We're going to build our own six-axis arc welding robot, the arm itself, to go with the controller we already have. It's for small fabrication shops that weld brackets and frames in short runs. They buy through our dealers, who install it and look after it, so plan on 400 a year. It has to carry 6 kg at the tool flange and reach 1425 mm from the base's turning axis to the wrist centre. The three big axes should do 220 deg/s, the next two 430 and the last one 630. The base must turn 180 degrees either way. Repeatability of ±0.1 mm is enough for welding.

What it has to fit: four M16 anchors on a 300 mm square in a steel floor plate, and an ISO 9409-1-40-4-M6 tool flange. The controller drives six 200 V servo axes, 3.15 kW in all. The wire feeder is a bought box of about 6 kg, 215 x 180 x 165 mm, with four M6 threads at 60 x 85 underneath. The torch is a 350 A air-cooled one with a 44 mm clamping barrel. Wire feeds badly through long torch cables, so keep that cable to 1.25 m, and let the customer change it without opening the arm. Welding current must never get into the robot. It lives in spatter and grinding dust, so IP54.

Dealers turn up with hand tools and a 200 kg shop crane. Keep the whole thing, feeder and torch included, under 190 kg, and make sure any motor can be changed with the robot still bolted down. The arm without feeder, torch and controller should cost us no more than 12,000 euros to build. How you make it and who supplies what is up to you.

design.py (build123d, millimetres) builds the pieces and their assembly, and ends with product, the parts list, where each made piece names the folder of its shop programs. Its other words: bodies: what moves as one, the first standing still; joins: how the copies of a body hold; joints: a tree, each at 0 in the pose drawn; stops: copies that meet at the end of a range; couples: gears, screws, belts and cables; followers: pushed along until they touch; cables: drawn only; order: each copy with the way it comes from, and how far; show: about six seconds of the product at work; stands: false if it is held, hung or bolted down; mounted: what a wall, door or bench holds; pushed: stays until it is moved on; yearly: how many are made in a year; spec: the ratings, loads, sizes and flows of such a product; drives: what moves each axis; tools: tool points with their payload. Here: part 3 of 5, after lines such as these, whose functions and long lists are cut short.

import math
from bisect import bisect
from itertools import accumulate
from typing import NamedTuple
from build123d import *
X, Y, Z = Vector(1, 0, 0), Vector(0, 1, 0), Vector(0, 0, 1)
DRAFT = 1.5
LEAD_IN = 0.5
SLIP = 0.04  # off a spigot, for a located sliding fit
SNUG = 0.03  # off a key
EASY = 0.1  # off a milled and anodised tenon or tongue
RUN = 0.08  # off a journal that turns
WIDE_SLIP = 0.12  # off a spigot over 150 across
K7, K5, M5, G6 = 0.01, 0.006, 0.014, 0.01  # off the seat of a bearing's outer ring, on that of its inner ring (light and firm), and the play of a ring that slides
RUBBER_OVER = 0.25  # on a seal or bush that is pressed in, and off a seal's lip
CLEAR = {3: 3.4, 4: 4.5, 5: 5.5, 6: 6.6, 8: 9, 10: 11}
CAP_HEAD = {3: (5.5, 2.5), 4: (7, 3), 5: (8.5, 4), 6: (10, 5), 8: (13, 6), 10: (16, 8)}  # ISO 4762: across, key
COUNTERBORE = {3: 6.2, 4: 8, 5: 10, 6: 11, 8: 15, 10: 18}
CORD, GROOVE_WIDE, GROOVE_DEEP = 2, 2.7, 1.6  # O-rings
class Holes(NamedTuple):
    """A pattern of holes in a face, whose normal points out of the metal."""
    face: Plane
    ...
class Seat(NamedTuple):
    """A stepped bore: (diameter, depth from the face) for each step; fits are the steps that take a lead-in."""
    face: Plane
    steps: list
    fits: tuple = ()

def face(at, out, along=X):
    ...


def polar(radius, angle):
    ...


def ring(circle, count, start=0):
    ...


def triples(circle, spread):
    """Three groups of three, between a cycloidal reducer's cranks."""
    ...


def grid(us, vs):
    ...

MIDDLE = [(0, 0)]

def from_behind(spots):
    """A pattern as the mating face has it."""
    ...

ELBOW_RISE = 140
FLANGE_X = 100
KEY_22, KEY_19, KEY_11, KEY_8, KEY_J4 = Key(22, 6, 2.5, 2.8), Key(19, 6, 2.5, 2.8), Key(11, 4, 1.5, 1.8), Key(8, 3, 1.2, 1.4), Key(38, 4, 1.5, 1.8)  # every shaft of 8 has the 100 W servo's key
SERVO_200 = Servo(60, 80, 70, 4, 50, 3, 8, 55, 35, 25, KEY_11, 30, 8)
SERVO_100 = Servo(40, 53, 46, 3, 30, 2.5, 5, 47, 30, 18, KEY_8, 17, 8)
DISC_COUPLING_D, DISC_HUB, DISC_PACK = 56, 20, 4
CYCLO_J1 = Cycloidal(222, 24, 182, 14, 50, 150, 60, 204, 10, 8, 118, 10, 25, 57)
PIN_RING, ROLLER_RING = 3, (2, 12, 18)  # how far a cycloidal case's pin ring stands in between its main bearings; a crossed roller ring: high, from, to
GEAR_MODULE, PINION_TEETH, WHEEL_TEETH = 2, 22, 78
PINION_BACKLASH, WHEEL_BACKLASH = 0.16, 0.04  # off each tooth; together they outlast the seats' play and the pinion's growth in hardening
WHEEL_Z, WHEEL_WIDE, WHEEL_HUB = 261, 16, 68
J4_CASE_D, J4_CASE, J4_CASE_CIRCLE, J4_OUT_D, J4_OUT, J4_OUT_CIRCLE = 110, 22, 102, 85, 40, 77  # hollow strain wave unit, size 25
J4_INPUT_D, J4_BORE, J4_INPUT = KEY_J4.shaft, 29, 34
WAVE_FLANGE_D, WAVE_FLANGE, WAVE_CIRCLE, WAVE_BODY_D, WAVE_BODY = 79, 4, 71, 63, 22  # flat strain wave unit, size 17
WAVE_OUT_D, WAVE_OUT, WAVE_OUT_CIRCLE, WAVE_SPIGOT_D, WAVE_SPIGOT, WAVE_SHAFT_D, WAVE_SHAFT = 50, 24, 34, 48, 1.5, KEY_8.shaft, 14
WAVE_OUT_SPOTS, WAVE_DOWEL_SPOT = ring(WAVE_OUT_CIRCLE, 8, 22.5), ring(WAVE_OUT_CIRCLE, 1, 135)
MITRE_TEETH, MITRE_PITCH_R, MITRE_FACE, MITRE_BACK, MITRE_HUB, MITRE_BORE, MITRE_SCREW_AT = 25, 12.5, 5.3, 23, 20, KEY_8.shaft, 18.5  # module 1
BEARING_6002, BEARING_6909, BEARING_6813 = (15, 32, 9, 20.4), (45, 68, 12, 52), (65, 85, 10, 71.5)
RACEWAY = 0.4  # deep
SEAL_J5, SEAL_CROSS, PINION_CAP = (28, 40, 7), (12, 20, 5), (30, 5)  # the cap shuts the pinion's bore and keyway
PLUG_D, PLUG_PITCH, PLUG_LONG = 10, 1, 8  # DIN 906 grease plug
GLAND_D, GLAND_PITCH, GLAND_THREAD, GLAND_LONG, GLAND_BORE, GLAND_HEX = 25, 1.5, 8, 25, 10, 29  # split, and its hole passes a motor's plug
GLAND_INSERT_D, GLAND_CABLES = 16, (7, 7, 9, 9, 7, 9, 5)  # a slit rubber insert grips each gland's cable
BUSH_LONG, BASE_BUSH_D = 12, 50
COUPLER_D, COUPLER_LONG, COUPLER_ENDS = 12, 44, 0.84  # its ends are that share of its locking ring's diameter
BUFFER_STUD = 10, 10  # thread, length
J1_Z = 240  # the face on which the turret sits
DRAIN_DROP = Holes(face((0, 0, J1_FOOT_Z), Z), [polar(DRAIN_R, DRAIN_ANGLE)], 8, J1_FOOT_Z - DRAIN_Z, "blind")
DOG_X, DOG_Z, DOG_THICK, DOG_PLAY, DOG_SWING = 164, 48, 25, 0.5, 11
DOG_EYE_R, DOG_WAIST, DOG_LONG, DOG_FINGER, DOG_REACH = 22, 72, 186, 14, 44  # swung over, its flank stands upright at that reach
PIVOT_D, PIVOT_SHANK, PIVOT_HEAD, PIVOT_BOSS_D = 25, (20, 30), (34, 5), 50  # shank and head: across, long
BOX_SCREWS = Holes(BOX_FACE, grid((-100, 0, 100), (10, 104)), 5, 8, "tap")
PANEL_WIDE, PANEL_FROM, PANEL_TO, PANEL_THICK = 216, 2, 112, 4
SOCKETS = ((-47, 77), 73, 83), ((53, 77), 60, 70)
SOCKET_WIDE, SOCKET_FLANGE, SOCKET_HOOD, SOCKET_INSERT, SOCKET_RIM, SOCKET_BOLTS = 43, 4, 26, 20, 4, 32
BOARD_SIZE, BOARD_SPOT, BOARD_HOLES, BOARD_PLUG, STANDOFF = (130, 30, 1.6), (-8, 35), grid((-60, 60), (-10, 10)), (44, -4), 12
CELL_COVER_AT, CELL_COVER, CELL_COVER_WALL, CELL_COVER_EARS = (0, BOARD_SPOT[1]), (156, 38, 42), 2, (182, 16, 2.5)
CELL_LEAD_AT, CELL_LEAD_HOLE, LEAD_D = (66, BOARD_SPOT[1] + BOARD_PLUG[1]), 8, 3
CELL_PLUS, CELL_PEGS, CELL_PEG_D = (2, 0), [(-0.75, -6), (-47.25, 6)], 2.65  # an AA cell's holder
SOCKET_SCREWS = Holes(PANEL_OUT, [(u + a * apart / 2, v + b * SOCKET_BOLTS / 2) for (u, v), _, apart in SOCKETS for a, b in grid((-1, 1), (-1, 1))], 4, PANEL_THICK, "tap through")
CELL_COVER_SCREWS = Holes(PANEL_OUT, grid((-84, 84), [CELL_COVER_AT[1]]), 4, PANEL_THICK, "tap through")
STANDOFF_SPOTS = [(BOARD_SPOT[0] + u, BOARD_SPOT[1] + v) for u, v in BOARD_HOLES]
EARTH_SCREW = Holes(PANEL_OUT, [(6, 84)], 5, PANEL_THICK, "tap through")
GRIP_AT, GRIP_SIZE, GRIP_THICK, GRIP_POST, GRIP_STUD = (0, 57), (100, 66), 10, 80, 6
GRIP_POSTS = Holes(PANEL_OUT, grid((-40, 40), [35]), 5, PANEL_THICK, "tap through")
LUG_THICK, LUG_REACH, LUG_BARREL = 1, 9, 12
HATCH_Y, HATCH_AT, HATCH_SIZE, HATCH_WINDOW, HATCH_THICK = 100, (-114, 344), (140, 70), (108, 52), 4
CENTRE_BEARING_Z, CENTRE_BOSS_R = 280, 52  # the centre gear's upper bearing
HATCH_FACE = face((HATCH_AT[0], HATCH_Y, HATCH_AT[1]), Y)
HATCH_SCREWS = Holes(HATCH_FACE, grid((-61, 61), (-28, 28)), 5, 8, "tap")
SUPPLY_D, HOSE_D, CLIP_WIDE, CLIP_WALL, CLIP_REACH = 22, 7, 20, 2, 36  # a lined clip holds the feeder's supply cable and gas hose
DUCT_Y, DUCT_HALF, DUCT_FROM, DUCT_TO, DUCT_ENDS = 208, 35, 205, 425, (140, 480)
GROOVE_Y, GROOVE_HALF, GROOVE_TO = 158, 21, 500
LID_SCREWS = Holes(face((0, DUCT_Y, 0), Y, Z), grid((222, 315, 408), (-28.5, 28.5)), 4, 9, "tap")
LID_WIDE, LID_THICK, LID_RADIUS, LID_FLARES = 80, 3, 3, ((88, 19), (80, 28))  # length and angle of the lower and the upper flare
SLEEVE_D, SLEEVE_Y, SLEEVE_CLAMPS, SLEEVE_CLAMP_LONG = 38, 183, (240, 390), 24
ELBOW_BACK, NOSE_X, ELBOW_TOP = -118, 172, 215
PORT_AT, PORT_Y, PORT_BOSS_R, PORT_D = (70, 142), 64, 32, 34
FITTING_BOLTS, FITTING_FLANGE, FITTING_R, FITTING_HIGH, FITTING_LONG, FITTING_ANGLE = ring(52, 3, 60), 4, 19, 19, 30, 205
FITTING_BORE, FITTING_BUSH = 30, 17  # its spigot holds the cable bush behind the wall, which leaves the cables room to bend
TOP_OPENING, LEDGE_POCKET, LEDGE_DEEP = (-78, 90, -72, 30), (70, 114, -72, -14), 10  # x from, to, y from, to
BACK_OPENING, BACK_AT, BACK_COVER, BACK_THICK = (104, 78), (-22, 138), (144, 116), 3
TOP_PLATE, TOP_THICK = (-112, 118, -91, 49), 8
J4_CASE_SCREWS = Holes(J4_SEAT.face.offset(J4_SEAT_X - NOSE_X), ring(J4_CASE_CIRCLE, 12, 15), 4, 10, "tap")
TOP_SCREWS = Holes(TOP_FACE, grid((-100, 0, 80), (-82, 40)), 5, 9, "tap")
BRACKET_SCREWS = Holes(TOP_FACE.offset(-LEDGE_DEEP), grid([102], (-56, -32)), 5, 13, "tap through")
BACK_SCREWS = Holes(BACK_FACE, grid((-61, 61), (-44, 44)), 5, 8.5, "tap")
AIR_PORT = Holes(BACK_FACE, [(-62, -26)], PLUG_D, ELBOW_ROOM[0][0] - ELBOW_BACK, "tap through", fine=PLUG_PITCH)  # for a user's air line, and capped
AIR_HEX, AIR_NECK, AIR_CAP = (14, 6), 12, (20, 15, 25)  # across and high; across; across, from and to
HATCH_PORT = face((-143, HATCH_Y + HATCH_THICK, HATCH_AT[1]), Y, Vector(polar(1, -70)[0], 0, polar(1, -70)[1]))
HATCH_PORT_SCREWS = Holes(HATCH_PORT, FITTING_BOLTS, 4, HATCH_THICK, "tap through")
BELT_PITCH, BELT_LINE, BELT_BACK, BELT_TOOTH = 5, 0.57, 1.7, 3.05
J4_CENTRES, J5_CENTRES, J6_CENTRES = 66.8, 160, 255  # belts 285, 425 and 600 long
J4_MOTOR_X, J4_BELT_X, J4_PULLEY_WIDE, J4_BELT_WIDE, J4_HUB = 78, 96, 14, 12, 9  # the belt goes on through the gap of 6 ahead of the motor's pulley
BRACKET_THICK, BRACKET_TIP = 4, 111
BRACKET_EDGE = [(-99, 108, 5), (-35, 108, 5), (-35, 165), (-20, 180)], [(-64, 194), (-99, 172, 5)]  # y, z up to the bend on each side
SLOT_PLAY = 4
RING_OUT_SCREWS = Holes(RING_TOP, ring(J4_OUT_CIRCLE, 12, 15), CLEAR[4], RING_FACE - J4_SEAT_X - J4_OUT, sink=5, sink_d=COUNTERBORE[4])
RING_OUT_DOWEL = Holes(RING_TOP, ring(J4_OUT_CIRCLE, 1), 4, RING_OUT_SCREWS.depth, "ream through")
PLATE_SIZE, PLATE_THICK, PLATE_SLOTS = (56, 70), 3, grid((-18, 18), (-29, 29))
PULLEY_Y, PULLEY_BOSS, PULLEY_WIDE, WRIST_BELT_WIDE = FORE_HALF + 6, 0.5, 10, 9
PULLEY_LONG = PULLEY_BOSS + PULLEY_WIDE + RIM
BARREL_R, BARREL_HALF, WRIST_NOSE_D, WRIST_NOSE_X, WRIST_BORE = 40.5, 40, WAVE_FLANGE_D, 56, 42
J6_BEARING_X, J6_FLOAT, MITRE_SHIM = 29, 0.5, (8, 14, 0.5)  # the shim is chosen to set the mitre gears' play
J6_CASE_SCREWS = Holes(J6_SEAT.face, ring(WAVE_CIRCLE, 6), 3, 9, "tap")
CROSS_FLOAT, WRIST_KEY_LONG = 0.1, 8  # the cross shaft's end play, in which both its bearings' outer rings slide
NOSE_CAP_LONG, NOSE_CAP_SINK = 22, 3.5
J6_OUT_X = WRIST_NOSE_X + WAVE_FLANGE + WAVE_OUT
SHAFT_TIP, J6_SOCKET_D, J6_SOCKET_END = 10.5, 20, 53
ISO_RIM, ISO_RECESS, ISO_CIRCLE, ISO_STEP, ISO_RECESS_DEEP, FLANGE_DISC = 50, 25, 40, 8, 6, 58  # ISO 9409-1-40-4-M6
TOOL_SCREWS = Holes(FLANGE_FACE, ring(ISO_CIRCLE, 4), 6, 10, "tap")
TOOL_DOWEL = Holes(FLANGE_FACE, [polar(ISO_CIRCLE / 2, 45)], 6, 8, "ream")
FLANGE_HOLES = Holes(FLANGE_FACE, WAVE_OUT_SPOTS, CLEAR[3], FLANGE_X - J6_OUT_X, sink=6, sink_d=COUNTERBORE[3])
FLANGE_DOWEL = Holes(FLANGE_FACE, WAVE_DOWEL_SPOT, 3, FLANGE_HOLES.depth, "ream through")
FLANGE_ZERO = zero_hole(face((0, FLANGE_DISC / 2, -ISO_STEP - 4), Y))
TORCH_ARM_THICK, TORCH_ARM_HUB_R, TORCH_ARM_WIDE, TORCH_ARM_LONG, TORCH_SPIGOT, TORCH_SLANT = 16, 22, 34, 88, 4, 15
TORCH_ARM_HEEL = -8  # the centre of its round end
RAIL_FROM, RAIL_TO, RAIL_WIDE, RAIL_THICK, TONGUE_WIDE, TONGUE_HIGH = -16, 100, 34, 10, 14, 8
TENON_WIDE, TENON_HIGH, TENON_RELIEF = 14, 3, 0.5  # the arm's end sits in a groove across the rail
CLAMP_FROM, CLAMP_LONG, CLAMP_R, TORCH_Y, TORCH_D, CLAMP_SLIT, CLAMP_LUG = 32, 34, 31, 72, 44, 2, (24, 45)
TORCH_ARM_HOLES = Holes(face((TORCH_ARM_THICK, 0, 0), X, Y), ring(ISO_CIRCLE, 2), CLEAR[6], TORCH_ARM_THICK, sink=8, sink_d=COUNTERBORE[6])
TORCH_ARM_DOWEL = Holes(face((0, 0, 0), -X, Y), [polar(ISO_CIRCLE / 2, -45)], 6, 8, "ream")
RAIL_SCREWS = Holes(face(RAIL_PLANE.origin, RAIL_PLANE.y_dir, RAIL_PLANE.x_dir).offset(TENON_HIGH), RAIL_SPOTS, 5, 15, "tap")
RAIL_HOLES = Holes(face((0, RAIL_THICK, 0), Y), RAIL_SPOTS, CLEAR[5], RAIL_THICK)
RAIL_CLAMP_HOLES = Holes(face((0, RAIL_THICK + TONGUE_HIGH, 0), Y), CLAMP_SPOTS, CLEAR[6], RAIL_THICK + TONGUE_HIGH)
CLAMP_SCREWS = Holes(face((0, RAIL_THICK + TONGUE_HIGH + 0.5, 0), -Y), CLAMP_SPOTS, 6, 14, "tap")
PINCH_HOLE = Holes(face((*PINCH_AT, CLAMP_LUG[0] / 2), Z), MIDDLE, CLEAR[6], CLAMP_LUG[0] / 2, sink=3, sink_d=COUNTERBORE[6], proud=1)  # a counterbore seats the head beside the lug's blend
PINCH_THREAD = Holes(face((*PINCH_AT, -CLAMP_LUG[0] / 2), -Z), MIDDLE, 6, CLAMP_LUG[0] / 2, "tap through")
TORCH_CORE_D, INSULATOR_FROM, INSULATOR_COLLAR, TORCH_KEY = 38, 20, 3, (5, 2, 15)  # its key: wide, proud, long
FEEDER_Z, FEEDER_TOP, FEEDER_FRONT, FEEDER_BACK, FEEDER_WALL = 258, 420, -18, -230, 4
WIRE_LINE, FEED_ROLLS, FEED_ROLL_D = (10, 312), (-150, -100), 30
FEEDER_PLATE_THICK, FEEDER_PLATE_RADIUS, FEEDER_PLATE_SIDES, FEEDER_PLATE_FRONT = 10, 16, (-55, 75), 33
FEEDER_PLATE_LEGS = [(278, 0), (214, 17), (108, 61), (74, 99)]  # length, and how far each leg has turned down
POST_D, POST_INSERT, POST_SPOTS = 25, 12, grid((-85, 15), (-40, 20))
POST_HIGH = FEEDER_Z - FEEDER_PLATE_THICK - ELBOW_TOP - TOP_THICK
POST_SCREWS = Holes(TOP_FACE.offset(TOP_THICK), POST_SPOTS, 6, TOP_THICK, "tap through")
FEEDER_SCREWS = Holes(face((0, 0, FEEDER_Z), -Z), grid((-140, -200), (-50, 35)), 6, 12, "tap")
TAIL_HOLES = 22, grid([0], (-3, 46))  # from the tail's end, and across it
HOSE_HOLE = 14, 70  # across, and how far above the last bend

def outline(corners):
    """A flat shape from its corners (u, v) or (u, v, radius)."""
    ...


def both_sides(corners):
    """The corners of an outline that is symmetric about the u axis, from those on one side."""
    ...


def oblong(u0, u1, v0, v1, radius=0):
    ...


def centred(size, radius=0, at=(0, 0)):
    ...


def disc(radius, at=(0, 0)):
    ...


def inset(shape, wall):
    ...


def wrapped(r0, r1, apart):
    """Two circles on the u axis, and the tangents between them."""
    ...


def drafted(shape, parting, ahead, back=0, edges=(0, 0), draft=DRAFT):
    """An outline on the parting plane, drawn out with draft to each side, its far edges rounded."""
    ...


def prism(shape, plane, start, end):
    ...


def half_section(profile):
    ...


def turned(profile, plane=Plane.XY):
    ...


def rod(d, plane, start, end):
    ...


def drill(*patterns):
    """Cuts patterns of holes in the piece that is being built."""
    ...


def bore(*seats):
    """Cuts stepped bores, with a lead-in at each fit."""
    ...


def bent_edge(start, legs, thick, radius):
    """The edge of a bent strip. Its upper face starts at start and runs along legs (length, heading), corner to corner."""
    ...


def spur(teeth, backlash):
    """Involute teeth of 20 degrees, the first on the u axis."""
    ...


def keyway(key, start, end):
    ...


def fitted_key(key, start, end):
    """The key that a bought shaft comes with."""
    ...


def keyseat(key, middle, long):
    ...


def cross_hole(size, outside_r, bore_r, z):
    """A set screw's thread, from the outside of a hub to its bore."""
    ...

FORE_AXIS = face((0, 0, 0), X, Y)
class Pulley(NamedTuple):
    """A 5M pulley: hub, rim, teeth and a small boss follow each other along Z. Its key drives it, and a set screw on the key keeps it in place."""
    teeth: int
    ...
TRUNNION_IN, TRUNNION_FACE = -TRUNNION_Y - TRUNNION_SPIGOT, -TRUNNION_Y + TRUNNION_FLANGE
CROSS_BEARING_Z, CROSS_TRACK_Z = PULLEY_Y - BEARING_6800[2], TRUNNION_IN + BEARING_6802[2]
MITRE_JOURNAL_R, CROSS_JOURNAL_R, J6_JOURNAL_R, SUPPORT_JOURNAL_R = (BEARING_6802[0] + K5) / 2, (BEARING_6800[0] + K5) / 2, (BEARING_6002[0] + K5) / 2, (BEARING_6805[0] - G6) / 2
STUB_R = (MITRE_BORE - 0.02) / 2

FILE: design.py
CROSS_END = PULLEY_Y + PULLEY_LONG
CROSS_COLLAR_D, CROSS_TRACK_R = 17, SEAL_CROSS[0] / 2
CROSS_SHAFT = [(0, SHAFT_TIP), (STUB_R, SHAFT_TIP, 0.5), (STUB_R, MITRE_BACK), (CROSS_COLLAR_D / 2, MITRE_BACK), (CROSS_COLLAR_D / 2, TRUNNION_IN), (MITRE_JOURNAL_R, TRUNNION_IN), (MITRE_JOURNAL_R, CROSS_TRACK_Z, 0.3),
               (CROSS_TRACK_R, CROSS_TRACK_Z), (CROSS_TRACK_R, CROSS_BEARING_Z, 0.3), (CROSS_JOURNAL_R, CROSS_BEARING_Z), (CROSS_JOURNAL_R, PULLEY_Y - 0.2, 0.3),
               (STUB_R, PULLEY_Y - 0.2), (STUB_R, CROSS_END, 0.5), (0, CROSS_END)]  # it steps down from the mitre gear, so no bearing rides over the seal's track
MITRE_KEY_AT, PULLEY_KEY_AT = MITRE_BACK - WRIST_KEY_LONG / 2 - 1.5, PULLEY_Y + PULLEY_LONG / 2


def make_cross_shaft():
    with BuildPart() as shaft:
        revolve(half_section(CROSS_SHAFT), Axis.Z)
        add([keyseat(KEY_8, z, WRIST_KEY_LONG) for z in (MITRE_KEY_AT, PULLEY_KEY_AT)], mode=Mode.SUBTRACT)
    return shaft.part


J6_COLLAR_X, J6_SOCKET_X = J6_BEARING_X + BEARING_6002[2], WRIST_NOSE_X - WAVE_SHAFT  # the socket's floor stops on the reducer's stub
J6_SHOULDER_X = MITRE_BACK + MITRE_SHIM[2]
J6_SHAFT = [(0, SHAFT_TIP), (STUB_R, SHAFT_TIP, 0.5), (STUB_R, J6_SHOULDER_X), (J6_JOURNAL_R, J6_SHOULDER_X, 0.5), (J6_JOURNAL_R, J6_COLLAR_X), (J6_SOCKET_D / 2, J6_COLLAR_X), (J6_SOCKET_D / 2, J6_SOCKET_END, 0.5),
            (WAVE_SHAFT_D / 2 + 0.01, J6_SOCKET_END, 0.3), (WAVE_SHAFT_D / 2 + 0.01, J6_SOCKET_X), (0, J6_SOCKET_X)]
J6_SHAFT_SCREW = cross_hole(4, J6_SOCKET_D / 2, WAVE_SHAFT_D / 2, J6_SOCKET_END - 4)
J6_RELIEF, J6_RELIEF_AT = (11.4, 3), 1  # where the keyway runs out: across, long, and above the floor


def make_j6_shaft():
    with BuildPart() as shaft:
        revolve(half_section(J6_SHAFT), Axis.Z)
        add([keyseat(KEY_8, MITRE_KEY_AT, WRIST_KEY_LONG), rod(J6_RELIEF[0], Plane.XY.offset(J6_SOCKET_X + J6_RELIEF_AT), 0, J6_RELIEF[1])], mode=Mode.SUBTRACT)
        keyway(KEY_8, J6_SOCKET_X + J6_RELIEF_AT + J6_RELIEF[1], J6_SOCKET_END)
        drill(J6_SHAFT_SCREW)
    return shaft.part


NOSE_CAP = [(WAVE_BODY_D / 2, 0, 0.5), (WRIST_NOSE_D / 2, 0, 0.5), (WRIST_NOSE_D / 2, NOSE_CAP_LONG, 0.4), (WAVE_BODY_D / 2, NOSE_CAP_LONG, 0.3)]
NOSE_CAP_HOLES = Holes(face((0, 0, NOSE_CAP_LONG), Z), J6_CASE_SCREWS.spots, CLEAR[3], NOSE_CAP_LONG, sink=NOSE_CAP_SINK, sink_d=COUNTERBORE[3])


def make_nose_cap():
    with BuildPart() as cap:
        revolve(half_section(NOSE_CAP), Axis.Z)
        drill(NOSE_CAP_HOLES)
    return cap.part


FLANGE_SEAT = J6_OUT_X - FLANGE_X
TOOL_FLANGE = [(WAVE_OUT_D / 2, FLANGE_SEAT - 1.5, 0.3), (FLANGE_DISC / 2, FLANGE_SEAT - 1.5, 0.5), (FLANGE_DISC / 2, -ISO_STEP, 0.5), ((ISO_RIM - SLIP) / 2, -ISO_STEP), ((ISO_RIM - SLIP) / 2, 0, 0.5), (ISO_RECESS / 2, 0, 0.5),
               (ISO_RECESS / 2, -ISO_RECESS_DEEP), (8, -ISO_RECESS_DEEP), (8, FLANGE_SEAT), (WAVE_OUT_D / 2, FLANGE_SEAT)]


def make_tool_flange():
    with BuildPart() as flange:
        revolve(half_section(TOOL_FLANGE), Axis.Z)
        drill(FLANGE_HOLES, FLANGE_DOWEL, TOOL_SCREWS, TOOL_DOWEL, FLANGE_ZERO)
    return flange.part


# ================================================================ plates
def pierced(shape, *patterns):
    """A blank with round holes: (spots, diameter) for each pattern."""
    return (shape - [disc(d / 2, at) for spots, d in patterns for at in spots]).face()


def slot(at, size, angle=0):
    """A screw's slot, for tensioning a belt."""
    return wrapped(CLEAR[size] / 2, CLEAR[size] / 2, SLOT_PLAY).translate((-SLOT_PLAY / 2, 0)).rotate(Axis.Z, angle).translate(at)


def on_plate(holes, thick, spots=None):
    """The same holes, in a plate that lies flat."""
    return holes._replace(face=Plane.XY.offset(thick), spots=spots or holes.spots)


def socket_cut(long, less=0):
    return centred((long - 2 * SOCKET_RIM - less, SOCKET_WIDE - 2 * SOCKET_RIM - less), 2)


def panel_blank():
    blank = oblong(-PANEL_WIDE / 2, PANEL_WIDE / 2, PANEL_FROM, PANEL_TO, 5) - [socket_cut(long).translate(at) for at, long, _ in SOCKETS]
    return pierced(blank, (BOX_SCREWS.spots, CLEAR[5]), (STANDOFF_SPOTS, CLEAR[3]), ([CELL_LEAD_AT], CELL_LEAD_HOLE))


PANEL_THREADS = [on_plate(holes, PANEL_THICK) for holes in (SOCKET_SCREWS, CELL_COVER_SCREWS, EARTH_SCREW, GRIP_POSTS)]


def make_connector_plate():
    with BuildPart() as plate:
        extrude(panel_blank(), PANEL_THICK)
        drill(*PANEL_THREADS)
    return plate.part


def cell_box(wall=0):
    """The battery cover's outside, or with wall its inside."""
    return drafted(inset(centred(CELL_COVER[:2], 5, CELL_COVER_AT), wall), Plane.XY, CELL_COVER[2] - wall, edges=(3 - wall, 0))


def make_battery_cover():
    with BuildPart() as cover:
        add(cell_box())
        extrude(centred(CELL_COVER_EARS[:2], 6, CELL_COVER_AT), CELL_COVER_EARS[2], taper=DRAFT)
        add(cell_box(CELL_COVER_WALL), mode=Mode.SUBTRACT)
        drill(Holes(Plane.XY.offset(CELL_COVER_EARS[2]), CELL_COVER_SCREWS.spots, CLEAR[4], CELL_COVER_EARS[2]))
    return cover.part


GRIP_HOLES = Holes(Plane.XY.offset(GRIP_THICK), GRIP_POSTS.spots, CLEAR[5], GRIP_THICK)


def grip_blank():
    return pierced(centred(GRIP_SIZE, 8, GRIP_AT), ([GRIP_AT], BASE_BUSH_D))


def make_grip_plate():
    with BuildPart() as plate:
        extrude(grip_blank(), GRIP_THICK)
        drill(GRIP_HOLES)
    return plate.part


DOG_EYE = Holes(Plane.XY.offset(DOG_THICK), MIDDLE, PIVOT_D, DOG_THICK, "ream through")


def dog_blank():
    cos, sin = polar(1, DOG_SWING)
    return outline(both_sides([(-DOG_EYE_R, DOG_EYE_R, DOG_EYE_R - 2), (DOG_WAIST, (DOG_REACH - DOG_WAIST * sin) / cos, 40), ((DOG_REACH - DOG_FINGER * cos) / sin, DOG_FINGER, 40), (DOG_LONG, DOG_FINGER, 5)]))


def make_j1_dog():
    with BuildPart() as dog:
        extrude(dog_blank(), DOG_THICK)
        drill(DOG_EYE)
    return dog.part


def hatch_spot(point):
    return tuple(HATCH_FACE.to_local_coords(point))[:2]


def hatch_blank():
    return pierced(centred(HATCH_SIZE, 8), (HATCH_SCREWS.spots, CLEAR[5]), ([hatch_spot(HATCH_PORT.origin)], PORT_D))


HATCH_THREADS = on_plate(HATCH_PORT_SCREWS, HATCH_THICK, [hatch_spot(place.position) for place in HATCH_PORT_SCREWS.places])


def make_harness_plate():
    with BuildPart() as plate:
        extrude(hatch_blank(), HATCH_THICK)
        drill(HATCH_THREADS)
    return plate.part


TOP_PLATE_HOLES = [Holes(Plane.XY.offset(TOP_THICK), TOP_SCREWS.spots, CLEAR[5], TOP_THICK), on_plate(POST_SCREWS, TOP_THICK)]


def top_blank():
    return oblong(*TOP_PLATE, 14)


def make_elbow_top_plate():
    with BuildPart() as plate:
        extrude(top_blank(), TOP_THICK)
        drill(*TOP_PLATE_HOLES)
    return plate.part


def back_blank():
    return pierced(centred(BACK_COVER, 24), (BACK_SCREWS.spots, CLEAR[5]), (AIR_PORT.spots, CLEAR[10]))


def make_elbow_back_cover():
    with BuildPart() as cover:
        extrude(back_blank(), BACK_THICK)
    return cover.part


def motor_plate_blank():
    return pierced(centred(PLATE_SIZE, 5) - [slot(at, 4) for at in PLATE_SLOTS], (MIDDLE, SERVO_100.pilot + 0.3))


PLATE_THREADS = Holes(Plane.XY.offset(PLATE_THICK), ring(SERVO_100.bolt_circle, 4, 45), SERVO_100.bolt, PLATE_THICK, "tap through")


def make_wrist_motor_plate():
    with BuildPart() as plate:
        extrude(motor_plate_blank(), PLATE_THICK)
        drill(PLATE_THREADS)
    return plate.part


BRACKET_UNDER = ELBOW_TOP - LEDGE_DEEP
BRACKET_SIDES = BRACKET_EDGE[1][0][0], BRACKET_EDGE[0][-1][0]
J4_MOTOR_AT = -J4_CENTRES, ELBOW_RISE
BRACKET_THREADS = Holes(face((J4_MOTOR_X + BRACKET_THICK, *J4_MOTOR_AT), X, Y), ring(SERVO_200.bolt_circle, 4, 45), SERVO_200.bolt, BRACKET_THICK, "tap through")


def bracket_blank(top):
    """The upright leg, up to that height."""
    return pierced(outline([*BRACKET_EDGE[0], (BRACKET_SIDES[1], top), (BRACKET_SIDES[0], top), *BRACKET_EDGE[1]]), ([J4_MOTOR_AT], SERVO_200.pilot + 0.3))


def make_j4_motor_bracket():
    bend_z = BRACKET_UNDER - BRACKET_THICK
    with BuildPart() as bracket:
        extrude(Plane.YZ.offset(J4_MOTOR_X) * bracket_blank(bend_z - 1), BRACKET_THICK)
        edge = bent_edge((J4_MOTOR_X, bend_z - 1), [(2 * BRACKET_THICK + 1, 90), (BRACKET_TIP - J4_MOTOR_X, 0)], BRACKET_THICK, BRACKET_THICK)
        add(prism(edge, Plane.XZ, -BRACKET_SIDES[1], -BRACKET_SIDES[0]))
        add([prism(slot(at, 5, 90), BRACKET_SCREWS.face, 0, BRACKET_THICK) for at in BRACKET_SCREWS.spots], mode=Mode.SUBTRACT)
        drill(BRACKET_THREADS)
    return bracket.part


LID_LEGS = [(LID_FLARES[0][0], -LID_FLARES[0][1]), (DUCT_TO - DUCT_FROM, 0), LID_FLARES[1]]
LID_TIE_HOLES, TIE_MOUNT = (8, (-30, 30)), (10, 14, 10)  # mounts for the sleeve's ties: from each end and across, and their size


def leg_face(start, legs, k, back):
    """The upper face of a bent strip's leg k, at a distance back from its far end; the strip lies in the XZ plane."""
    end = Vector(*start) + sum((Vector(*polar(*leg)) for leg in legs[:k + 1]), Vector()) - Vector(*polar(back, legs[k][1]))
    along, out = polar(1, legs[k][1]), polar(1, legs[k][1] + 90)
    return face((end.X, 0, end.Y), (out[0], 0, out[1]), (along[0], 0, along[1]))


LID_START = DUCT_FROM - polar(*LID_LEGS[0])[0], LID_THICK - polar(*LID_LEGS[0])[1]
LID_TIES = [Holes(leg_face(LID_START, LID_LEGS, k, back), grid([0], LID_TIE_HOLES[1]), CLEAR[4], LID_THICK) for k, back in ((0, LID_LEGS[0][0] - LID_TIE_HOLES[0]), (2, LID_TIE_HOLES[0]))]


def make_duct_lid():
    with BuildPart() as lid:
        extrude(Plane.XZ * bent_edge(LID_START, LID_LEGS, LID_THICK, LID_RADIUS), LID_WIDE / 2, both=True)
        drill(Holes(Plane.XY.offset(LID_THICK), LID_SCREWS.spots, CLEAR[4], LID_THICK), *LID_TIES)
    return lid.part


# The feeder's bracket runs backward from its front edge: its own X is the elbow's -X.
FEEDER_PLATE_AT = face((FEEDER_PLATE_FRONT, 0, FEEDER_Z), Z, -X)
FEEDER_LEGS = [(length, -turn) for length, turn in FEEDER_PLATE_LEGS]
POST_HOLES = [(FEEDER_PLATE_FRONT - x, -y) for x, y in POST_SPOTS]
FEEDER_HOLES = [(FEEDER_PLATE_FRONT - x, v) for x, v in FEEDER_SCREWS.spots]
COUNTERSINK_D = 13.6  # for ISO 10642 M6
TAIL_SCREWS = Holes(leg_face((0, 0), FEEDER_LEGS, 3, TAIL_HOLES[0]), [(u, -v) for u, v in TAIL_HOLES[1]], CLEAR[8], FEEDER_PLATE_THICK)
HOSE_WAY = Holes(leg_face((0, 0), FEEDER_LEGS, 2, HOSE_HOLE[1]), [(0, -WIRE_LINE[0])], HOSE_HOLE[0], FEEDER_PLATE_THICK)


def make_feeder_bracket():
    with BuildPart() as bracket:
        add(prism(bent_edge((0, 0), FEEDER_LEGS, FEEDER_PLATE_THICK, FEEDER_PLATE_RADIUS), Plane.XZ, *FEEDER_PLATE_SIDES))
        drill(Holes(Plane.XY, POST_HOLES + FEEDER_HOLES, CLEAR[6], FEEDER_PLATE_THICK))
        with Locations(*POST_HOLES):
            Cone(0, COUNTERSINK_D / 2, COUNTERSINK_D / 2, align=(Align.CENTER, Align.CENTER, Align.MAX), mode=Mode.SUBTRACT)
        drill(TAIL_SCREWS, HOSE_WAY)
    return bracket.part

def make_battery_board():
    with BuildPart() as board:
        extrude(pierced(centred(BOARD_SIZE[:2]), (BOARD_HOLES, 3.2), (CELL_PEGS, CELL_PEG_D)), BOARD_SIZE[2])
    return board.part


# ================================================================ torch holder
def torch_arm_outline():
    r, half, end = TORCH_ARM_HUB_R, TORCH_ARM_WIDE / 2, TORCH_ARM_LONG + 6
    return outline(both_sides([(TORCH_ARM_HEEL - r, r, r - 1), (ISO_CIRCLE / 2, r, 40), (ISO_CIRCLE, half, 40), (end, half)]))


def make_torch_arm():
    with BuildPart() as arm:
        extrude(FORE_AXIS * torch_arm_outline(), TORCH_ARM_THICK)
        split(bisect_by=RAIL_SCREWS.face, keep=Keep.BOTTOM)
        with BuildSketch(RAIL_SCREWS.face):
            Rectangle(2 * TORCH_ARM_THICK, 2 * TORCH_ARM_WIDE)
            Rectangle(TENON_WIDE - EASY, 2 * TORCH_ARM_WIDE, mode=Mode.SUBTRACT)
        extrude(amount=-TENON_HIGH - TENON_RELIEF, mode=Mode.SUBTRACT)
        add(turned([(0, 0), ((ISO_RECESS - SLIP) / 2, 0), ((ISO_RECESS - SLIP) / 2, TORCH_SPIGOT, LEAD_IN), (0, TORCH_SPIGOT)], TORCH_ARM_DOWEL.face))
        drill(TORCH_ARM_HOLES, TORCH_ARM_DOWEL, RAIL_SCREWS)
    return arm.part


def make_torch_rail():
    with BuildPart() as rail:
        with BuildSketch(FORE_AXIS.offset(RAIL_FROM)):
            Rectangle(RAIL_THICK, RAIL_WIDE, align=(Align.MIN, Align.CENTER))
            Rectangle(RAIL_THICK + TONGUE_HIGH, TONGUE_WIDE - EASY, align=(Align.MIN, Align.CENTER))
        extrude(amount=RAIL_TO - RAIL_FROM)
        extrude(oblong(-TENON_WIDE / 2, TENON_WIDE / 2, 0, TENON_HIGH), RAIL_WIDE, both=True, mode=Mode.SUBTRACT)
        drill(RAIL_HOLES, RAIL_CLAMP_HOLES)
    return rail.part


def clamp_outline():
    with BuildSketch() as clamp:
        add([disc(CLAMP_R, (TORCH_Y, 0)), oblong(RAIL_THICK, TORCH_Y, -RAIL_WIDE / 2, RAIL_WIDE / 2), oblong(TORCH_Y, TORCH_Y + CLAMP_LUG[1], -CLAMP_LUG[0] / 2, CLAMP_LUG[0] / 2, 3)])
        fillet([v for v in clamp.vertices() if abs(math.hypot(v.X - TORCH_Y, v.Y) - CLAMP_R) < 0.01 and abs(v.Y) > 1], 7)
    return clamp.face()


CLAMP_SEAT = Seat(face((CLAMP_FROM + CLAMP_LONG, TORCH_Y, 0), X, Y), [(TORCH_D, CLAMP_LONG)], (TORCH_D,))
CLAMP_KEYWAY = TORCH_D / 2 + TORCH_KEY[1], TORCH_KEY[2] + 1  # from the torch's axis toward the rail, and deep


def make_torch_clamp():
    with BuildPart() as clamp:
        extrude(FORE_AXIS.offset(CLAMP_FROM) * clamp_outline(), CLAMP_LONG)
        bore(CLAMP_SEAT)
        extrude(CLAMP_SEAT.face * wrapped(TORCH_KEY[0] / 2, TORCH_KEY[0] / 2, CLAMP_KEYWAY[0]).rotate(Axis.Z, 180), -CLAMP_KEYWAY[1], mode=Mode.SUBTRACT)
        add(prism(oblong(0, RAIL_THICK + TONGUE_HIGH + 0.5, -TONGUE_WIDE / 2, TONGUE_WIDE / 2), FORE_AXIS, CLAMP_FROM, CLAMP_FROM + CLAMP_LONG), mode=Mode.SUBTRACT)
        add(prism(oblong(TORCH_Y, TORCH_Y + CLAMP_LUG[1], -CLAMP_SLIT / 2, CLAMP_SLIT / 2), FORE_AXIS, CLAMP_FROM, CLAMP_FROM + CLAMP_LONG), mode=Mode.SUBTRACT)
        drill(CLAMP_SCREWS, PINCH_HOLE, PINCH_THREAD)
    return clamp.part


# ================================================================ bought parts
def hexagon(across, plane, start, end):
    return prism(outline(ring(across / math.cos(math.pi / 6), 6)), plane, start, end)


def screw_body(standard, d, length):
    """ISO 4762 cap, ISO 7380 button, ISO 10642 countersunk or ISO 4026 set screw."""
    head, key = CAP_HEAD[d]
    shank = [(0, -length), (d / 2, -length, min(0.12 * d, 0.6))]
    top, profile, key = {
        "ISO4762": (d, [(d / 2, 0), (head / 2, 0), (head / 2, d, 0.1 * d)], key),
        "ISO7380": (0.55 * d, [(d / 2, 0), (0.95 * d, 0), (0.95 * d, 0.08 * d), (0.86 * d, 0.22 * d), (0.39 * d, 0.55 * d)], 0.6 * d),
        "ISO10642": (0, [(d / 2, -0.62 * d), (1.12 * d, 0)], key - 1),
        "ISO4026": (0, [(d / 2, 0)], d / 2)}[standard]
    with BuildPart() as screw:
        revolve(half_section([*shank, *profile, (0, top)]), Axis.Z)
        add(hexagon(key, Plane.XY, top - (0.32 if standard == "ISO7380" else 0.5) * d, top), mode=Mode.SUBTRACT)
    return screw.part


def make_ring(bore_d, outside, wide):
    """A washer or a shim."""
    with BuildPart() as part:
        revolve(half_section([(bore_d / 2, 0), (outside / 2, 0), (outside / 2, wide), (bore_d / 2, wide)]), Axis.Z)
    return part.part


def make_inner_ring(bearing):
    bore_d, _, wide, ring_d = bearing
    r = ring_d / 2
    with BuildPart() as inner:
        revolve(half_section([(bore_d / 2, 0), (r, 0), *collar(r, -RACEWAY, (wide - RUN) / 3, (2 * wide + RUN) / 3), (r, wide), (bore_d / 2, wide)]), Axis.Z)
    return inner.part


def make_outer_ring(bearing):
    _, outside, wide, ring_d = bearing
    r = (ring_d + RUN) / 2
    with BuildPart() as outer:
        revolve(half_section([(outside / 2, 0), (r, 0), *collar(r, -RACEWAY, wide / 3, 2 * wide / 3), (r, wide), (outside / 2, wide)]), Axis.Z)
    return outer.part


def make_lip_seal(shaft, outside, wide):
    r, top = (shaft - RUBBER_OVER) / 2, (outside + RUBBER_OVER) / 2
    with BuildPart() as seal:
        revolve(half_section([(r + 1, 0), (top, 0, 0.4), (top, wide), (top - 1.5, wide), (top - 1.5, 1.5), (r + 2.5, 1.5), (r + 2.5, wide - 1), (r + 0.8, wide - 1), (r, wide - 2.5), (r + 1, wide - 4.5)]), Axis.Z)
    return seal.part


def make_o_ring(bore_d):
    with BuildPart() as o_ring:
        Torus((bore_d + CORD) / 2, CORD / 2)
    return o_ring.part


def face_groove(bore_d, plane):
    r = (bore_d + CORD) / 2
    add(turned([(r - GROOVE_WIDE / 2, 0), (r + GROOVE_WIDE / 2, 0), (r + GROOVE_WIDE / 2, -GROOVE_DEEP), (r - GROOVE_WIDE / 2, -GROOVE_DEEP)], plane), mode=Mode.SUBTRACT)


def in_groove(plane):
    return plane.offset(CORD / 2 - GROOVE_DEEP).location


# A servo stands on its flange, with its shaft along +Z and its plugs toward +X.
def servo_block(servo, less=0):
    """The motor's square section, notched for its screws."""
    half, notch = servo.frame / 2 - less, servo.bolt_circle / 2 * math.sqrt(0.5) - CAP_HEAD[servo.bolt][0] / 2 - 1
    radius = servo.frame / 30
    return outline([(a * u, b * v, radius) for a, b in ((1, 1), (-1, 1), (-1, -1), (1, -1)) for u, v in ((half, notch), (notch, notch), (notch, half))[::a * b]])


def rotor_r(servo):
    return round(0.24 * servo.frame)


def servo_o_ring(servo):
    return servo.pilot + 2


def make_servo_stator(servo):
    wall = servo.flange + 2
    with BuildPart() as stator:
        extrude(servo_block(servo), -servo.stator)
        extrude((centred((servo.frame, servo.frame)) & disc(servo.corner / 2)).face(), -servo.flange)
        add(turned([(0, 0), ((servo.pilot - SLIP) / 2, 0), ((servo.pilot - SLIP) / 2, servo.pilot_long, LEAD_IN), (0, servo.pilot_long)]))
        add([rod(servo.shaft + 3 + RUN, Plane.XY, -servo.stator, servo.pilot_long), rod(2 * rotor_r(servo) + 1, Plane.XY, -servo.stator + 4, -wall)], mode=Mode.SUBTRACT)
        drill(Holes(Plane.XY, ring(servo.bolt_circle, 4, 45), CLEAR[servo.bolt], servo.flange))
        if servo.sealed:
            face_groove(servo_o_ring(servo), Plane.XY)
    return stator.part


def make_servo_rotor(servo):
    r, journal, wall, back = servo.shaft / 2, (servo.shaft + 3) / 2, servo.flange + 2, servo.stator + servo.brake + servo.encoder / 2
    with BuildPart() as rotor:
        revolve(half_section([(0, -back), (journal, -back), (journal, -servo.stator + 4.1), (rotor_r(servo), -servo.stator + 4.1), (rotor_r(servo), -wall - 0.1), (journal, -wall - 0.1),
                              (journal, servo.pilot_long), (r, servo.pilot_long), (r, servo.shaft_long, LEAD_IN), (0, servo.shaft_long)]), Axis.Z)
        fitted_key(servo.key, servo.pilot_long + servo.key.wide, servo.shaft_long - servo.key.wide / 2)
    return rotor.part


def servo_sockets(servo):
    """The mouths of the power socket, on the brake, and of the signal socket, on the encoder."""
    x = servo.frame / 2 + servo.plug / 4
    return [face((x, 0, -servo.stator - z), X, Y) for z in (servo.brake / 2 - (0 if servo.sealed else 4), servo.brake + servo.encoder / 2 - (0 if servo.sealed else 2))]


def socket_thread(servo, k):
    return Holes(servo_sockets(servo)[k], MIDDLE, servo.plug, servo.plug / 2 + 1, "tap", fine=1)


def servo_end(servo, k, start, end, less):
    with BuildPart() as part:
        extrude(Plane.XY.offset(-start) * servo_block(servo, less), start - end)
        if k:
            chamfer(part.faces().sort_by(Axis.Z)[0].edges(), servo.frame / 50)
        add(rod(1.4 * servo.plug, servo_sockets(servo)[k], 0, -servo.plug / 2))
        add(rod(servo.shaft + 3 + RUN, Plane.XY, -start, -servo.stator - servo.brake - servo.encoder / 2 - 1), mode=Mode.SUBTRACT)
        add(rod(servo.plug, servo_sockets(servo)[k], 0, -servo.plug / 2 - 1), mode=Mode.SUBTRACT)
    return part.part


def make_servo_brake(servo):
    return servo_end(servo, 0, servo.stator, servo.stator + servo.brake, 0)


def make_servo_encoder(servo):
    return servo_end(servo, 1, servo.stator + servo.brake, servo.stator + servo.brake + servo.encoder, servo.frame / 60)


def make_plug(d):
    """A round plug with a screw collar."""
    with BuildPart() as plug:
        revolve(half_section([(0, -d / 2), (d / 2, -d / 2, 0.4), (d / 2, 0), (0.7 * d, 0), (0.7 * d, 0.5 * d, 0.5), (0.55 * d, 0.5 * d), (0.55 * d, 1.2 * d), (0.4 * d, 1.5 * d), (0, 1.5 * d)]), Axis.Z)
    return plug.part


# A cycloidal reducer stands on its case's mounting face, with its output toward +Z.
def case_o_ring(unit):
    return unit.pilot - 2 * GROOVE_DEEP


def output_o_ring(unit):
    """It lies inside the screws, so that no grease reaches their holes."""
    return unit.output_circle - unit.output_bolt - 12


def collar(r, high, start, end):
    """Four corners of a turned outline that step out from r by that height, from start to end."""
    return [(r, start), (r + high, start), (r + high, end), (r, end)]


def roller_race(r):
    high, start, end = ROLLER_RING
    return collar(r, high, end + RUN / 2, start - RUN / 2)


def make_cycloidal_case(unit):  # a reducer's teeth, cranks and rollers, and a bearing's balls, are left undrawn
    r, pilot_r, groove = (unit.output_d + RUN) / 2, (unit.pilot - (WIDE_SLIP if unit is CYCLO_J1 else SLIP)) / 2, -unit.back / 2
    with BuildPart() as case:
        revolve(half_section([(r, -unit.back), (pilot_r, -unit.back, 1), (pilot_r, groove - GROOVE_WIDE / 2), (case_o_ring(unit) / 2, groove - GROOVE_WIDE / 2), (case_o_ring(unit) / 2, groove + GROOVE_WIDE / 2),
                              (pilot_r, groove + GROOVE_WIDE / 2), (pilot_r, 0), (unit.flange_d / 2, 0), (unit.flange_d / 2, unit.flange, 1), (pilot_r, unit.flange), (pilot_r, unit.front, 1), (r, unit.front),
                              *collar(r, -PIN_RING, unit.flange, 0)]), Axis.Z)
        drill(Holes(Plane.XY.offset(unit.flange), ring(unit.case_circle, unit.case_bolts, 22.5 * (unit is CYCLO_J1)), CLEAR[unit.case_bolt], unit.flange))
    return case.part


def output_threads(unit):
    return Holes(Plane.XY.offset(unit.output), triples(unit.output_circle, unit.spread), unit.output_bolt, 2 * unit.output_bolt, "tap")


def output_dowel(unit):
    return Holes(Plane.XY.offset(unit.output), ring(unit.output_circle, 1, 180), 8, 13, "ream")


def make_cycloidal_output(unit):
    r = (unit.output_d - SLIP) / 2
    hub_r = (WHEEL_HUB + RUN) / 2
    inside = [(hub_r, 4), (hub_r, -unit.back - 2, LEAD_IN)] if unit is CYCLO_J1 else [(unit.bore / 2, -unit.back - 2)]
    with BuildPart() as output:
        revolve(half_section([(r, -unit.back - 2, 1), *collar(r, -PIN_RING, -RUN / 2, unit.flange + RUN / 2), (r, unit.output, 1), (unit.bore / 2, unit.output), (unit.bore / 2, 4), *inside]), Axis.Z)
        drill(output_threads(unit), output_dowel(unit))
        if unit is CYCLO_J1:  # the grease's way to the drain
            drill(Holes(output_threads(unit).face, from_behind(DRAIN_DROP.spots), DRAIN_DROP.d, unit.output - 4))
        face_groove(output_o_ring(unit), Plane.XY.offset(unit.output))
    return output.part


def make_sun_gear(unit, servo, stub):
    """The reducer's input gear, with the keyed stub that the input shaft slides over."""
    r, end = servo.shaft / 2, -unit.back - stub
    with BuildPart() as sun:
        revolve(half_section([(0, end), (r, end, LEAD_IN), (r, -unit.back - 3), ((unit.bore - RUN) / 2, -unit.back - 3), ((unit.bore - RUN) / 2, 0), (0, 0)]), Axis.Z)
        fitted_key(servo.key, end + 3, -unit.back - 6)
    return sun.part


def make_centre_gear():
    """It comes loose with its reducer, and stands between the carrier and a bearing in the turret."""
    with BuildPart() as gear:
        extrude(Plane.XY.offset(WHEEL_Z) * spur(WHEEL_TEETH, WHEEL_BACKLASH).rotate(Axis.Z, 180 / WHEEL_TEETH), WHEEL_WIDE)
        add(turned([(0, J1_Z - 4), (WHEEL_HUB / 2, J1_Z - 4, LEAD_IN), (WHEEL_HUB / 2, WHEEL_Z), (0, WHEEL_Z)]))
        top = CENTRE_BEARING_Z + BEARING_6813[2]
        add([rod(BEARING_6813[0] + 4, Plane.XY, WHEEL_Z, CENTRE_BEARING_Z), turned([(0, WHEEL_Z), ((BEARING_6813[0] + K5) / 2, WHEEL_Z), ((BEARING_6813[0] + K5) / 2, top, LEAD_IN), (0, top)])])
        add(rod(CYCLO_J1.bore, Plane.XY, J1_Z - 4, top), mode=Mode.SUBTRACT)
    return gear.part


DISC_COUPLING_LONG = 2 * DISC_HUB + DISC_PACK
DISC_COUPLING_SCREWS = [cross_hole(6, DISC_COUPLING_D / 2, KEY_22.keyway, z) for z in (DISC_HUB / 2, DISC_COUPLING_LONG - DISC_HUB / 2)]


def make_disc_coupling():  # its discs and their bolts are drawn as a waist
    r, bore_r = DISC_COUPLING_D / 2, KEY_22.shaft / 2
    with BuildPart() as coupling:
        revolve(half_section([(bore_r, 0, LEAD_IN), (r, 0, LEAD_IN), *collar(r, -3, DISC_HUB, DISC_HUB + DISC_PACK), (r, DISC_COUPLING_LONG, LEAD_IN), (bore_r, DISC_COUPLING_LONG, LEAD_IN),
                              *collar(bore_r, 4, DISC_HUB + DISC_PACK, DISC_HUB)]), Axis.Z)
        keyway(KEY_22, 0, DISC_COUPLING_LONG)
        drill(*DISC_COUPLING_SCREWS)
    return coupling.part


def make_key(key, long):
    with BuildPart() as part:
        with BuildSketch():
            SlotOverall(long - SNUG, key.wide - SNUG)
        extrude(amount=key.wide)
    return part.part


def make_j4_case():
    with BuildPart() as case:
        revolve(half_section([((J4_INPUT_D + RUN) / 2, 0), ((J4_CASE_D - SLIP) / 2, 0, LEAD_IN), ((J4_CASE_D - SLIP) / 2, J4_CASE, LEAD_IN), ((J4_OUT_D + SLIP) / 2, J4_CASE),
                              *roller_race((J4_OUT_D + SLIP) / 2), ((J4_OUT_D + SLIP) / 2, 8), ((J4_INPUT_D + RUN) / 2, 8)]), Axis.Z)
        drill(Holes(Plane.XY.offset(J4_CASE), J4_CASE_SCREWS.spots, CLEAR[4], J4_CASE))
    return case.part


J4_OUT_THREADS = Holes(Plane.XY.offset(J4_OUT), RING_OUT_SCREWS.spots, 4, 9, "tap")
J4_OUT_DOWEL = Holes(J4_OUT_THREADS.face, RING_OUT_DOWEL.spots, 4, 6, "ream")


def make_j4_output():
    with BuildPart() as output:
        revolve(half_section([((J4_INPUT_D + RUN) / 2, 8.1), ((J4_OUT_D - SLIP) / 2, 8.1), *collar((J4_OUT_D - SLIP) / 2, *ROLLER_RING), ((J4_OUT_D - SLIP) / 2, J4_OUT, LEAD_IN),
                              (J4_BORE / 2, J4_OUT), (J4_BORE / 2, J4_OUT - 5), ((J4_INPUT_D + RUN) / 2, J4_OUT - 5)]), Axis.Z)
        drill(J4_OUT_THREADS, J4_OUT_DOWEL)
    return output.part


def make_j4_input():
    with BuildPart() as shaft:
        revolve(half_section([(J4_BORE / 2, -J4_INPUT), (J4_INPUT_D / 2, -J4_INPUT, LEAD_IN), (J4_INPUT_D / 2, J4_OUT - 5.1), (J4_BORE / 2, J4_OUT - 5.1)]), Axis.Z)
        fitted_key(KEY_J4, 3 - J4_INPUT, -11)
    return shaft.part


# The wrist's strain wave unit stands on its flange's inner face, with its output toward +Z.
def make_wave_case():
    r, back = (WAVE_SHAFT_D + RUN) / 2, -WAVE_FLANGE - WAVE_SPIGOT
    with BuildPart() as case:
        revolve(half_section([(r, back), ((WAVE_SPIGOT_D - SLIP) / 2, back, 0.3), ((WAVE_SPIGOT_D - SLIP) / 2, -WAVE_FLANGE), (WAVE_FLANGE_D / 2, -WAVE_FLANGE), (WAVE_FLANGE_D / 2, 0), ((WAVE_BODY_D - SLIP) / 2, 0),
                              ((WAVE_BODY_D - SLIP) / 2, WAVE_BODY, LEAD_IN), ((WAVE_OUT_D + SLIP) / 2, WAVE_BODY), *roller_race((WAVE_OUT_D + SLIP) / 2), ((WAVE_OUT_D + SLIP) / 2, 0), (r, 0)]), Axis.Z)
        drill(Holes(Plane.XY, ring(WAVE_CIRCLE, 6), CLEAR[3], WAVE_FLANGE))
    return case.part


WAVE_THREADS = Holes(Plane.XY.offset(WAVE_OUT), WAVE_OUT_SPOTS, 3, 8, "tap")
WAVE_DOWEL = Holes(WAVE_THREADS.face, WAVE_DOWEL_SPOT, 3, 5, "ream")
WAVE_GENERATOR = 43, 10


def make_wave_output():
    r = (WAVE_GENERATOR[0] + RUN) / 2
    with BuildPart() as output:
        revolve(half_section([(r, 0.1), ((WAVE_OUT_D - SLIP) / 2, 0.1), *collar((WAVE_OUT_D - SLIP) / 2, *ROLLER_RING), ((WAVE_OUT_D - SLIP) / 2, WAVE_OUT, 0.3),
                              (0, WAVE_OUT), (0, WAVE_GENERATOR[1] + 0.1), (r, WAVE_GENERATOR[1] + 0.1)]), Axis.Z)
        drill(WAVE_THREADS, WAVE_DOWEL)
    return output.part


def make_wave_generator():
    end = -WAVE_FLANGE - WAVE_SHAFT
    with BuildPart() as generator:
        revolve(half_section([(0, end), (WAVE_SHAFT_D / 2, end, LEAD_IN), (WAVE_SHAFT_D / 2, 0.1), (WAVE_GENERATOR[0] / 2, 0.1), (WAVE_GENERATOR[0] / 2, WAVE_GENERATOR[1]), (0, WAVE_GENERATOR[1])]), Axis.Z)
        fitted_key(KEY_8, end + 2, end + 2 + WRIST_KEY_LONG)
    return generator.part


MITRE_SCREW = cross_hole(4, MITRE_HUB / 2, KEY_8.keyway, MITRE_SCREW_AT)


def make_mitre_gear():
    """The cone's apex is the origin; a gap between teeth lies toward +X."""
    lean, toe = math.sqrt(0.5), 1 - MITRE_FACE / (MITRE_PITCH_R * math.sqrt(2))
    heel = lambda h: (MITRE_PITCH_R + h * lean, MITRE_PITCH_R - h * lean)
    flank = [(-1.25, 0.45), (-0.6, 0.66), (0, 0.86), (0.6, 1.12), (1.15, 1.42)]
    gap = [Vector(heel(h)[0], side * w, heel(h)[1]) for side in (1, -1) for h, w in flank[::side]]
    with BuildPart() as gear:
        revolve(half_section([(MITRE_BORE / 2, heel(-1.8)[1] * toe), *((r * toe, z * toe) for r, z in (heel(-1.8), heel(1))), heel(1), heel(-2.2), (MITRE_HUB / 2, heel(-2.2)[1]), (MITRE_HUB / 2, MITRE_BACK), (MITRE_BORE / 2, MITRE_BACK)]), Axis.Z)
        with PolarLocations(0, MITRE_TEETH):
            add(Solid.make_loft([Wire.make_polygon([p * k for p in gap]) for k in (toe - 0.02, 1.02)], ruled=True), mode=Mode.SUBTRACT)
        keyway(KEY_8, 0, MITRE_BACK)
        drill(MITRE_SCREW)
    return gear.part


def make_belt(teeth, centres, wide):
    """The first pulley stands at the origin, the second on +X; the teeth are drawn on the free spans."""
    r0, r1 = (Pulley(count, None, 0).tip_r for count in teeth)
    angle, span = math.degrees(math.acos((r0 - r1) / centres)), math.sqrt(centres ** 2 - (r0 - r1) ** 2)
    with BuildPart() as belt:
        with BuildSketch():
            add(wrapped(r0 + BELT_BACK, r1 + BELT_BACK, centres))
            add(wrapped(r0, r1, centres), mode=Mode.SUBTRACT)
            for side in (1, -1):
                start, along = Vector(*polar(r0 - 0.5, side * angle)), Vector(*polar(1, side * (angle - 90)))
                add([disc(BELT_TOOTH / 2, tuple(start + along * s)[:2]) for s in range(15, int(span) - 13, BELT_PITCH)])
        extrude(amount=wide)
    return belt.part


def make_screw_plug(d, long):
    with BuildPart() as plug:
        revolve(half_section([(0, -long), (d / 2, -long, 0.6), (d / 2, 0), (0, 0)]), Axis.Z)
        add(hexagon(d / 2, Plane.XY, -long / 2, 0), mode=Mode.SUBTRACT)
    return plug.part


def make_air_plug():
    with BuildPart() as plug:
        revolve(half_section([(0, -PLUG_LONG), (PLUG_D / 2, -PLUG_LONG, 0.6), (PLUG_D / 2, 0), (AIR_NECK / 2, 0), (AIR_NECK / 2, AIR_CAP[1]),
                              (AIR_CAP[0] / 2, AIR_CAP[1], 1), (AIR_CAP[0] / 2, AIR_CAP[2], 2), (0, AIR_CAP[2])]), Axis.Z)
        add(hexagon(AIR_HEX[0], Plane.XY, 0, AIR_HEX[1]))
    return plug.part


def make_sealing_cap(d, wide):
    r = (d + RUBBER_OVER) / 2
    with BuildPart() as cap:
        revolve(half_section([(r - 1.5, 0), (r, 0, 0.4), (r, wide), (0, wide), (0, wide - 1.5), (r - 1.5, wide - 1.5)]), Axis.Z)
    return cap.part


def make_gland():
    with BuildPart() as gland:
        revolve(half_section([(0, -GLAND_THREAD), (GLAND_D / 2, -GLAND_THREAD, 0.6), (GLAND_D / 2, 7), (GLAND_HEX / 2 - 0.5, 7), (GLAND_HEX / 2 - 0.5, GLAND_LONG, 4), (0, GLAND_LONG)]), Axis.Z)
        add([hexagon(GLAND_HEX, Plane.XY, 0, 4), hexagon(GLAND_HEX, Plane.XY, 7, 15)])
        add([rod(GLAND_BORE, Plane.XY, -GLAND_THREAD, GLAND_LONG), rod(GLAND_INSERT_D, Plane.XY, GLAND_LONG - BUSH_LONG, GLAND_LONG)], mode=Mode.SUBTRACT)
    return gland.part


def make_buffer(d, high):  # its steel plates are drawn as one with it
    thread, long = BUFFER_STUD
    with BuildPart() as buffer:
        revolve(half_section([(0, -long), (thread / 2, -long, 0.6), (thread / 2, 0), (d / 2, 0), (d / 2, high, 2), (0, high)]), Axis.Z)
    return buffer.part


POST_THREAD = Holes(Plane.XY.offset(POST_HIGH), MIDDLE, 6, POST_INSERT)


def make_feeder_post():
    """A standoff insulator: its stud and its insert are moulded in apart, so no metal joins the feeder to the arm."""
    with BuildPart() as post:
        revolve(half_section([(0, -TOP_THICK), (POST_SCREWS.d / 2, -TOP_THICK, 0.6), (POST_SCREWS.d / 2, 0), (POST_D / 2 - 1, 0), (POST_D / 2 - 1, POST_HIGH), (0, POST_HIGH)]), Axis.Z)
        add(hexagon(POST_D, Plane.XY, 7, POST_HIGH - 7))
        drill(POST_THREAD)
    return post.part


def make_cable_bush(d, lanes):
    with BuildPart() as bush:
        extrude(pierced(disc((d + RUBBER_OVER) / 2), *(([(u, v)], lane) for u, v, lane in lanes)), BUSH_LONG)
    return bush.part


def make_gland_insert(cable_d):
    return make_cable_bush(GLAND_INSERT_D, [(0, 0, cable_d)])


def make_grommet(line_d, hole_d, wall):
    r, top = line_d / 2, (hole_d + RUBBER_OVER) / 2
    with BuildPart() as grommet:
        revolve(half_section([(r, -wall), (top, -wall, 0.5), (top, 0), (top + 2, 0), (top + 2, 1.5, 0.5), (r, 1.5)]), Axis.Z)
    return grommet.part


CLIP_R = (SUPPLY_D + HOSE_D) / 2
CLIP_EYE = -CLIP_REACH, CLIP_R + CLIP_WALL


def make_line_clip():
    with BuildPart() as clip:
        with BuildSketch(Plane.YZ):
            add([disc(CLIP_R + CLIP_WALL, CLIP_EYE), oblong(-CLIP_REACH, 8, 0, CLIP_WALL)])
            add(disc(CLIP_R, CLIP_EYE), mode=Mode.SUBTRACT)
        extrude(amount=CLIP_WIDE / 2, both=True)
        drill(Holes(Plane.XY.offset(CLIP_WALL), MIDDLE, CLEAR[6], CLIP_WALL))
    return clip.part


def make_coupler(d, long):
    """A round connector on a line, with its locking ring."""
    r = COUPLER_ENDS * d / 2
    with BuildPart() as coupler:
        revolve(half_section([(0, 0), (r, 0, 0.1 * d), *collar(r, d / 2 - r, 0.3 * long, 0.7 * long), (r, long, 0.1 * d), (0, long)]), Axis.Z)
    return coupler.part


TIE_THREAD = Holes(Plane.XY, MIDDLE, 4, 6)


def make_tie_mount():
    with BuildPart() as mount:
        extrude(centred(TIE_MOUNT[:2], 2), -TIE_MOUNT[2])
        extrude(Plane.XZ * centred((5.5, 1.5), at=(0, 2 - TIE_MOUNT[2])), TIE_MOUNT[1], both=True, mode=Mode.SUBTRACT)
        drill(TIE_THREAD)
    return mount.part


def make_earth_lug():
    with BuildPart() as lug:
        extrude(pierced(wrapped(5, 2.5, LUG_REACH), (MIDDLE, 5.3)), LUG_THICK)
        add(prism(disc(2.4, (LUG_REACH, 0)), Plane.XY, 0, LUG_BARREL))
    return lug.part


def make_nut(d, across, high):
    with BuildPart() as nut:
        add(hexagon(across, Plane.XY, 0, high))
        add(rod(d, Plane.XY, 0, high), mode=Mode.SUBTRACT)
    return nut.part


def make_fitting():
    """A flanged elbow for the harness sleeve, which leaves toward +X."""
    outlet = face((0, 0, FITTING_HIGH), X, Y)
    with BuildPart() as fitting:
        extrude(disc(PORT_BOSS_R - 2), FITTING_FLANGE)
        add(rod(2 * FITTING_R - 1, Plane.XY, 0, FITTING_HIGH))
        with Locations(outlet):
            Sphere(FITTING_R)
        add([rod(2 * FITTING_R - 1, outlet, 0, FITTING_LONG), rod(2 * FITTING_R + 1, outlet, FITTING_LONG, FITTING_LONG + 16)])
        split(bisect_by=Plane.XY, keep=Keep.TOP)
        add(rod(PORT_D - 0.2, Plane.XY, -FITTING_BUSH, 0))
        with Locations(outlet):
            Sphere(FITTING_R - 2.5, mode=Mode.SUBTRACT)
        add([rod(FITTING_BORE, Plane.XY, -FITTING_BUSH, FITTING_HIGH), rod(FITTING_BORE + 1, outlet, 0, FITTING_LONG + 16)], mode=Mode.SUBTRACT)
        drill(Holes(Plane.XY.offset(FITTING_FLANGE), FITTING_BOLTS, CLEAR[4], FITTING_FLANGE))
    return fitting.part


def make_sleeve_clamp():
    with BuildPart() as clamp:
        extrude(pierced(oblong(-GROOVE_HALF - 0.3, GROOVE_HALF + 0.3, GROOVE_Y, DUCT_Y + 0.5, 7), ([(0, SLEEVE_Y)], SLEEVE_D - 1)), SLEEVE_CLAMP_LONG / 2, both=True)
    return clamp.part
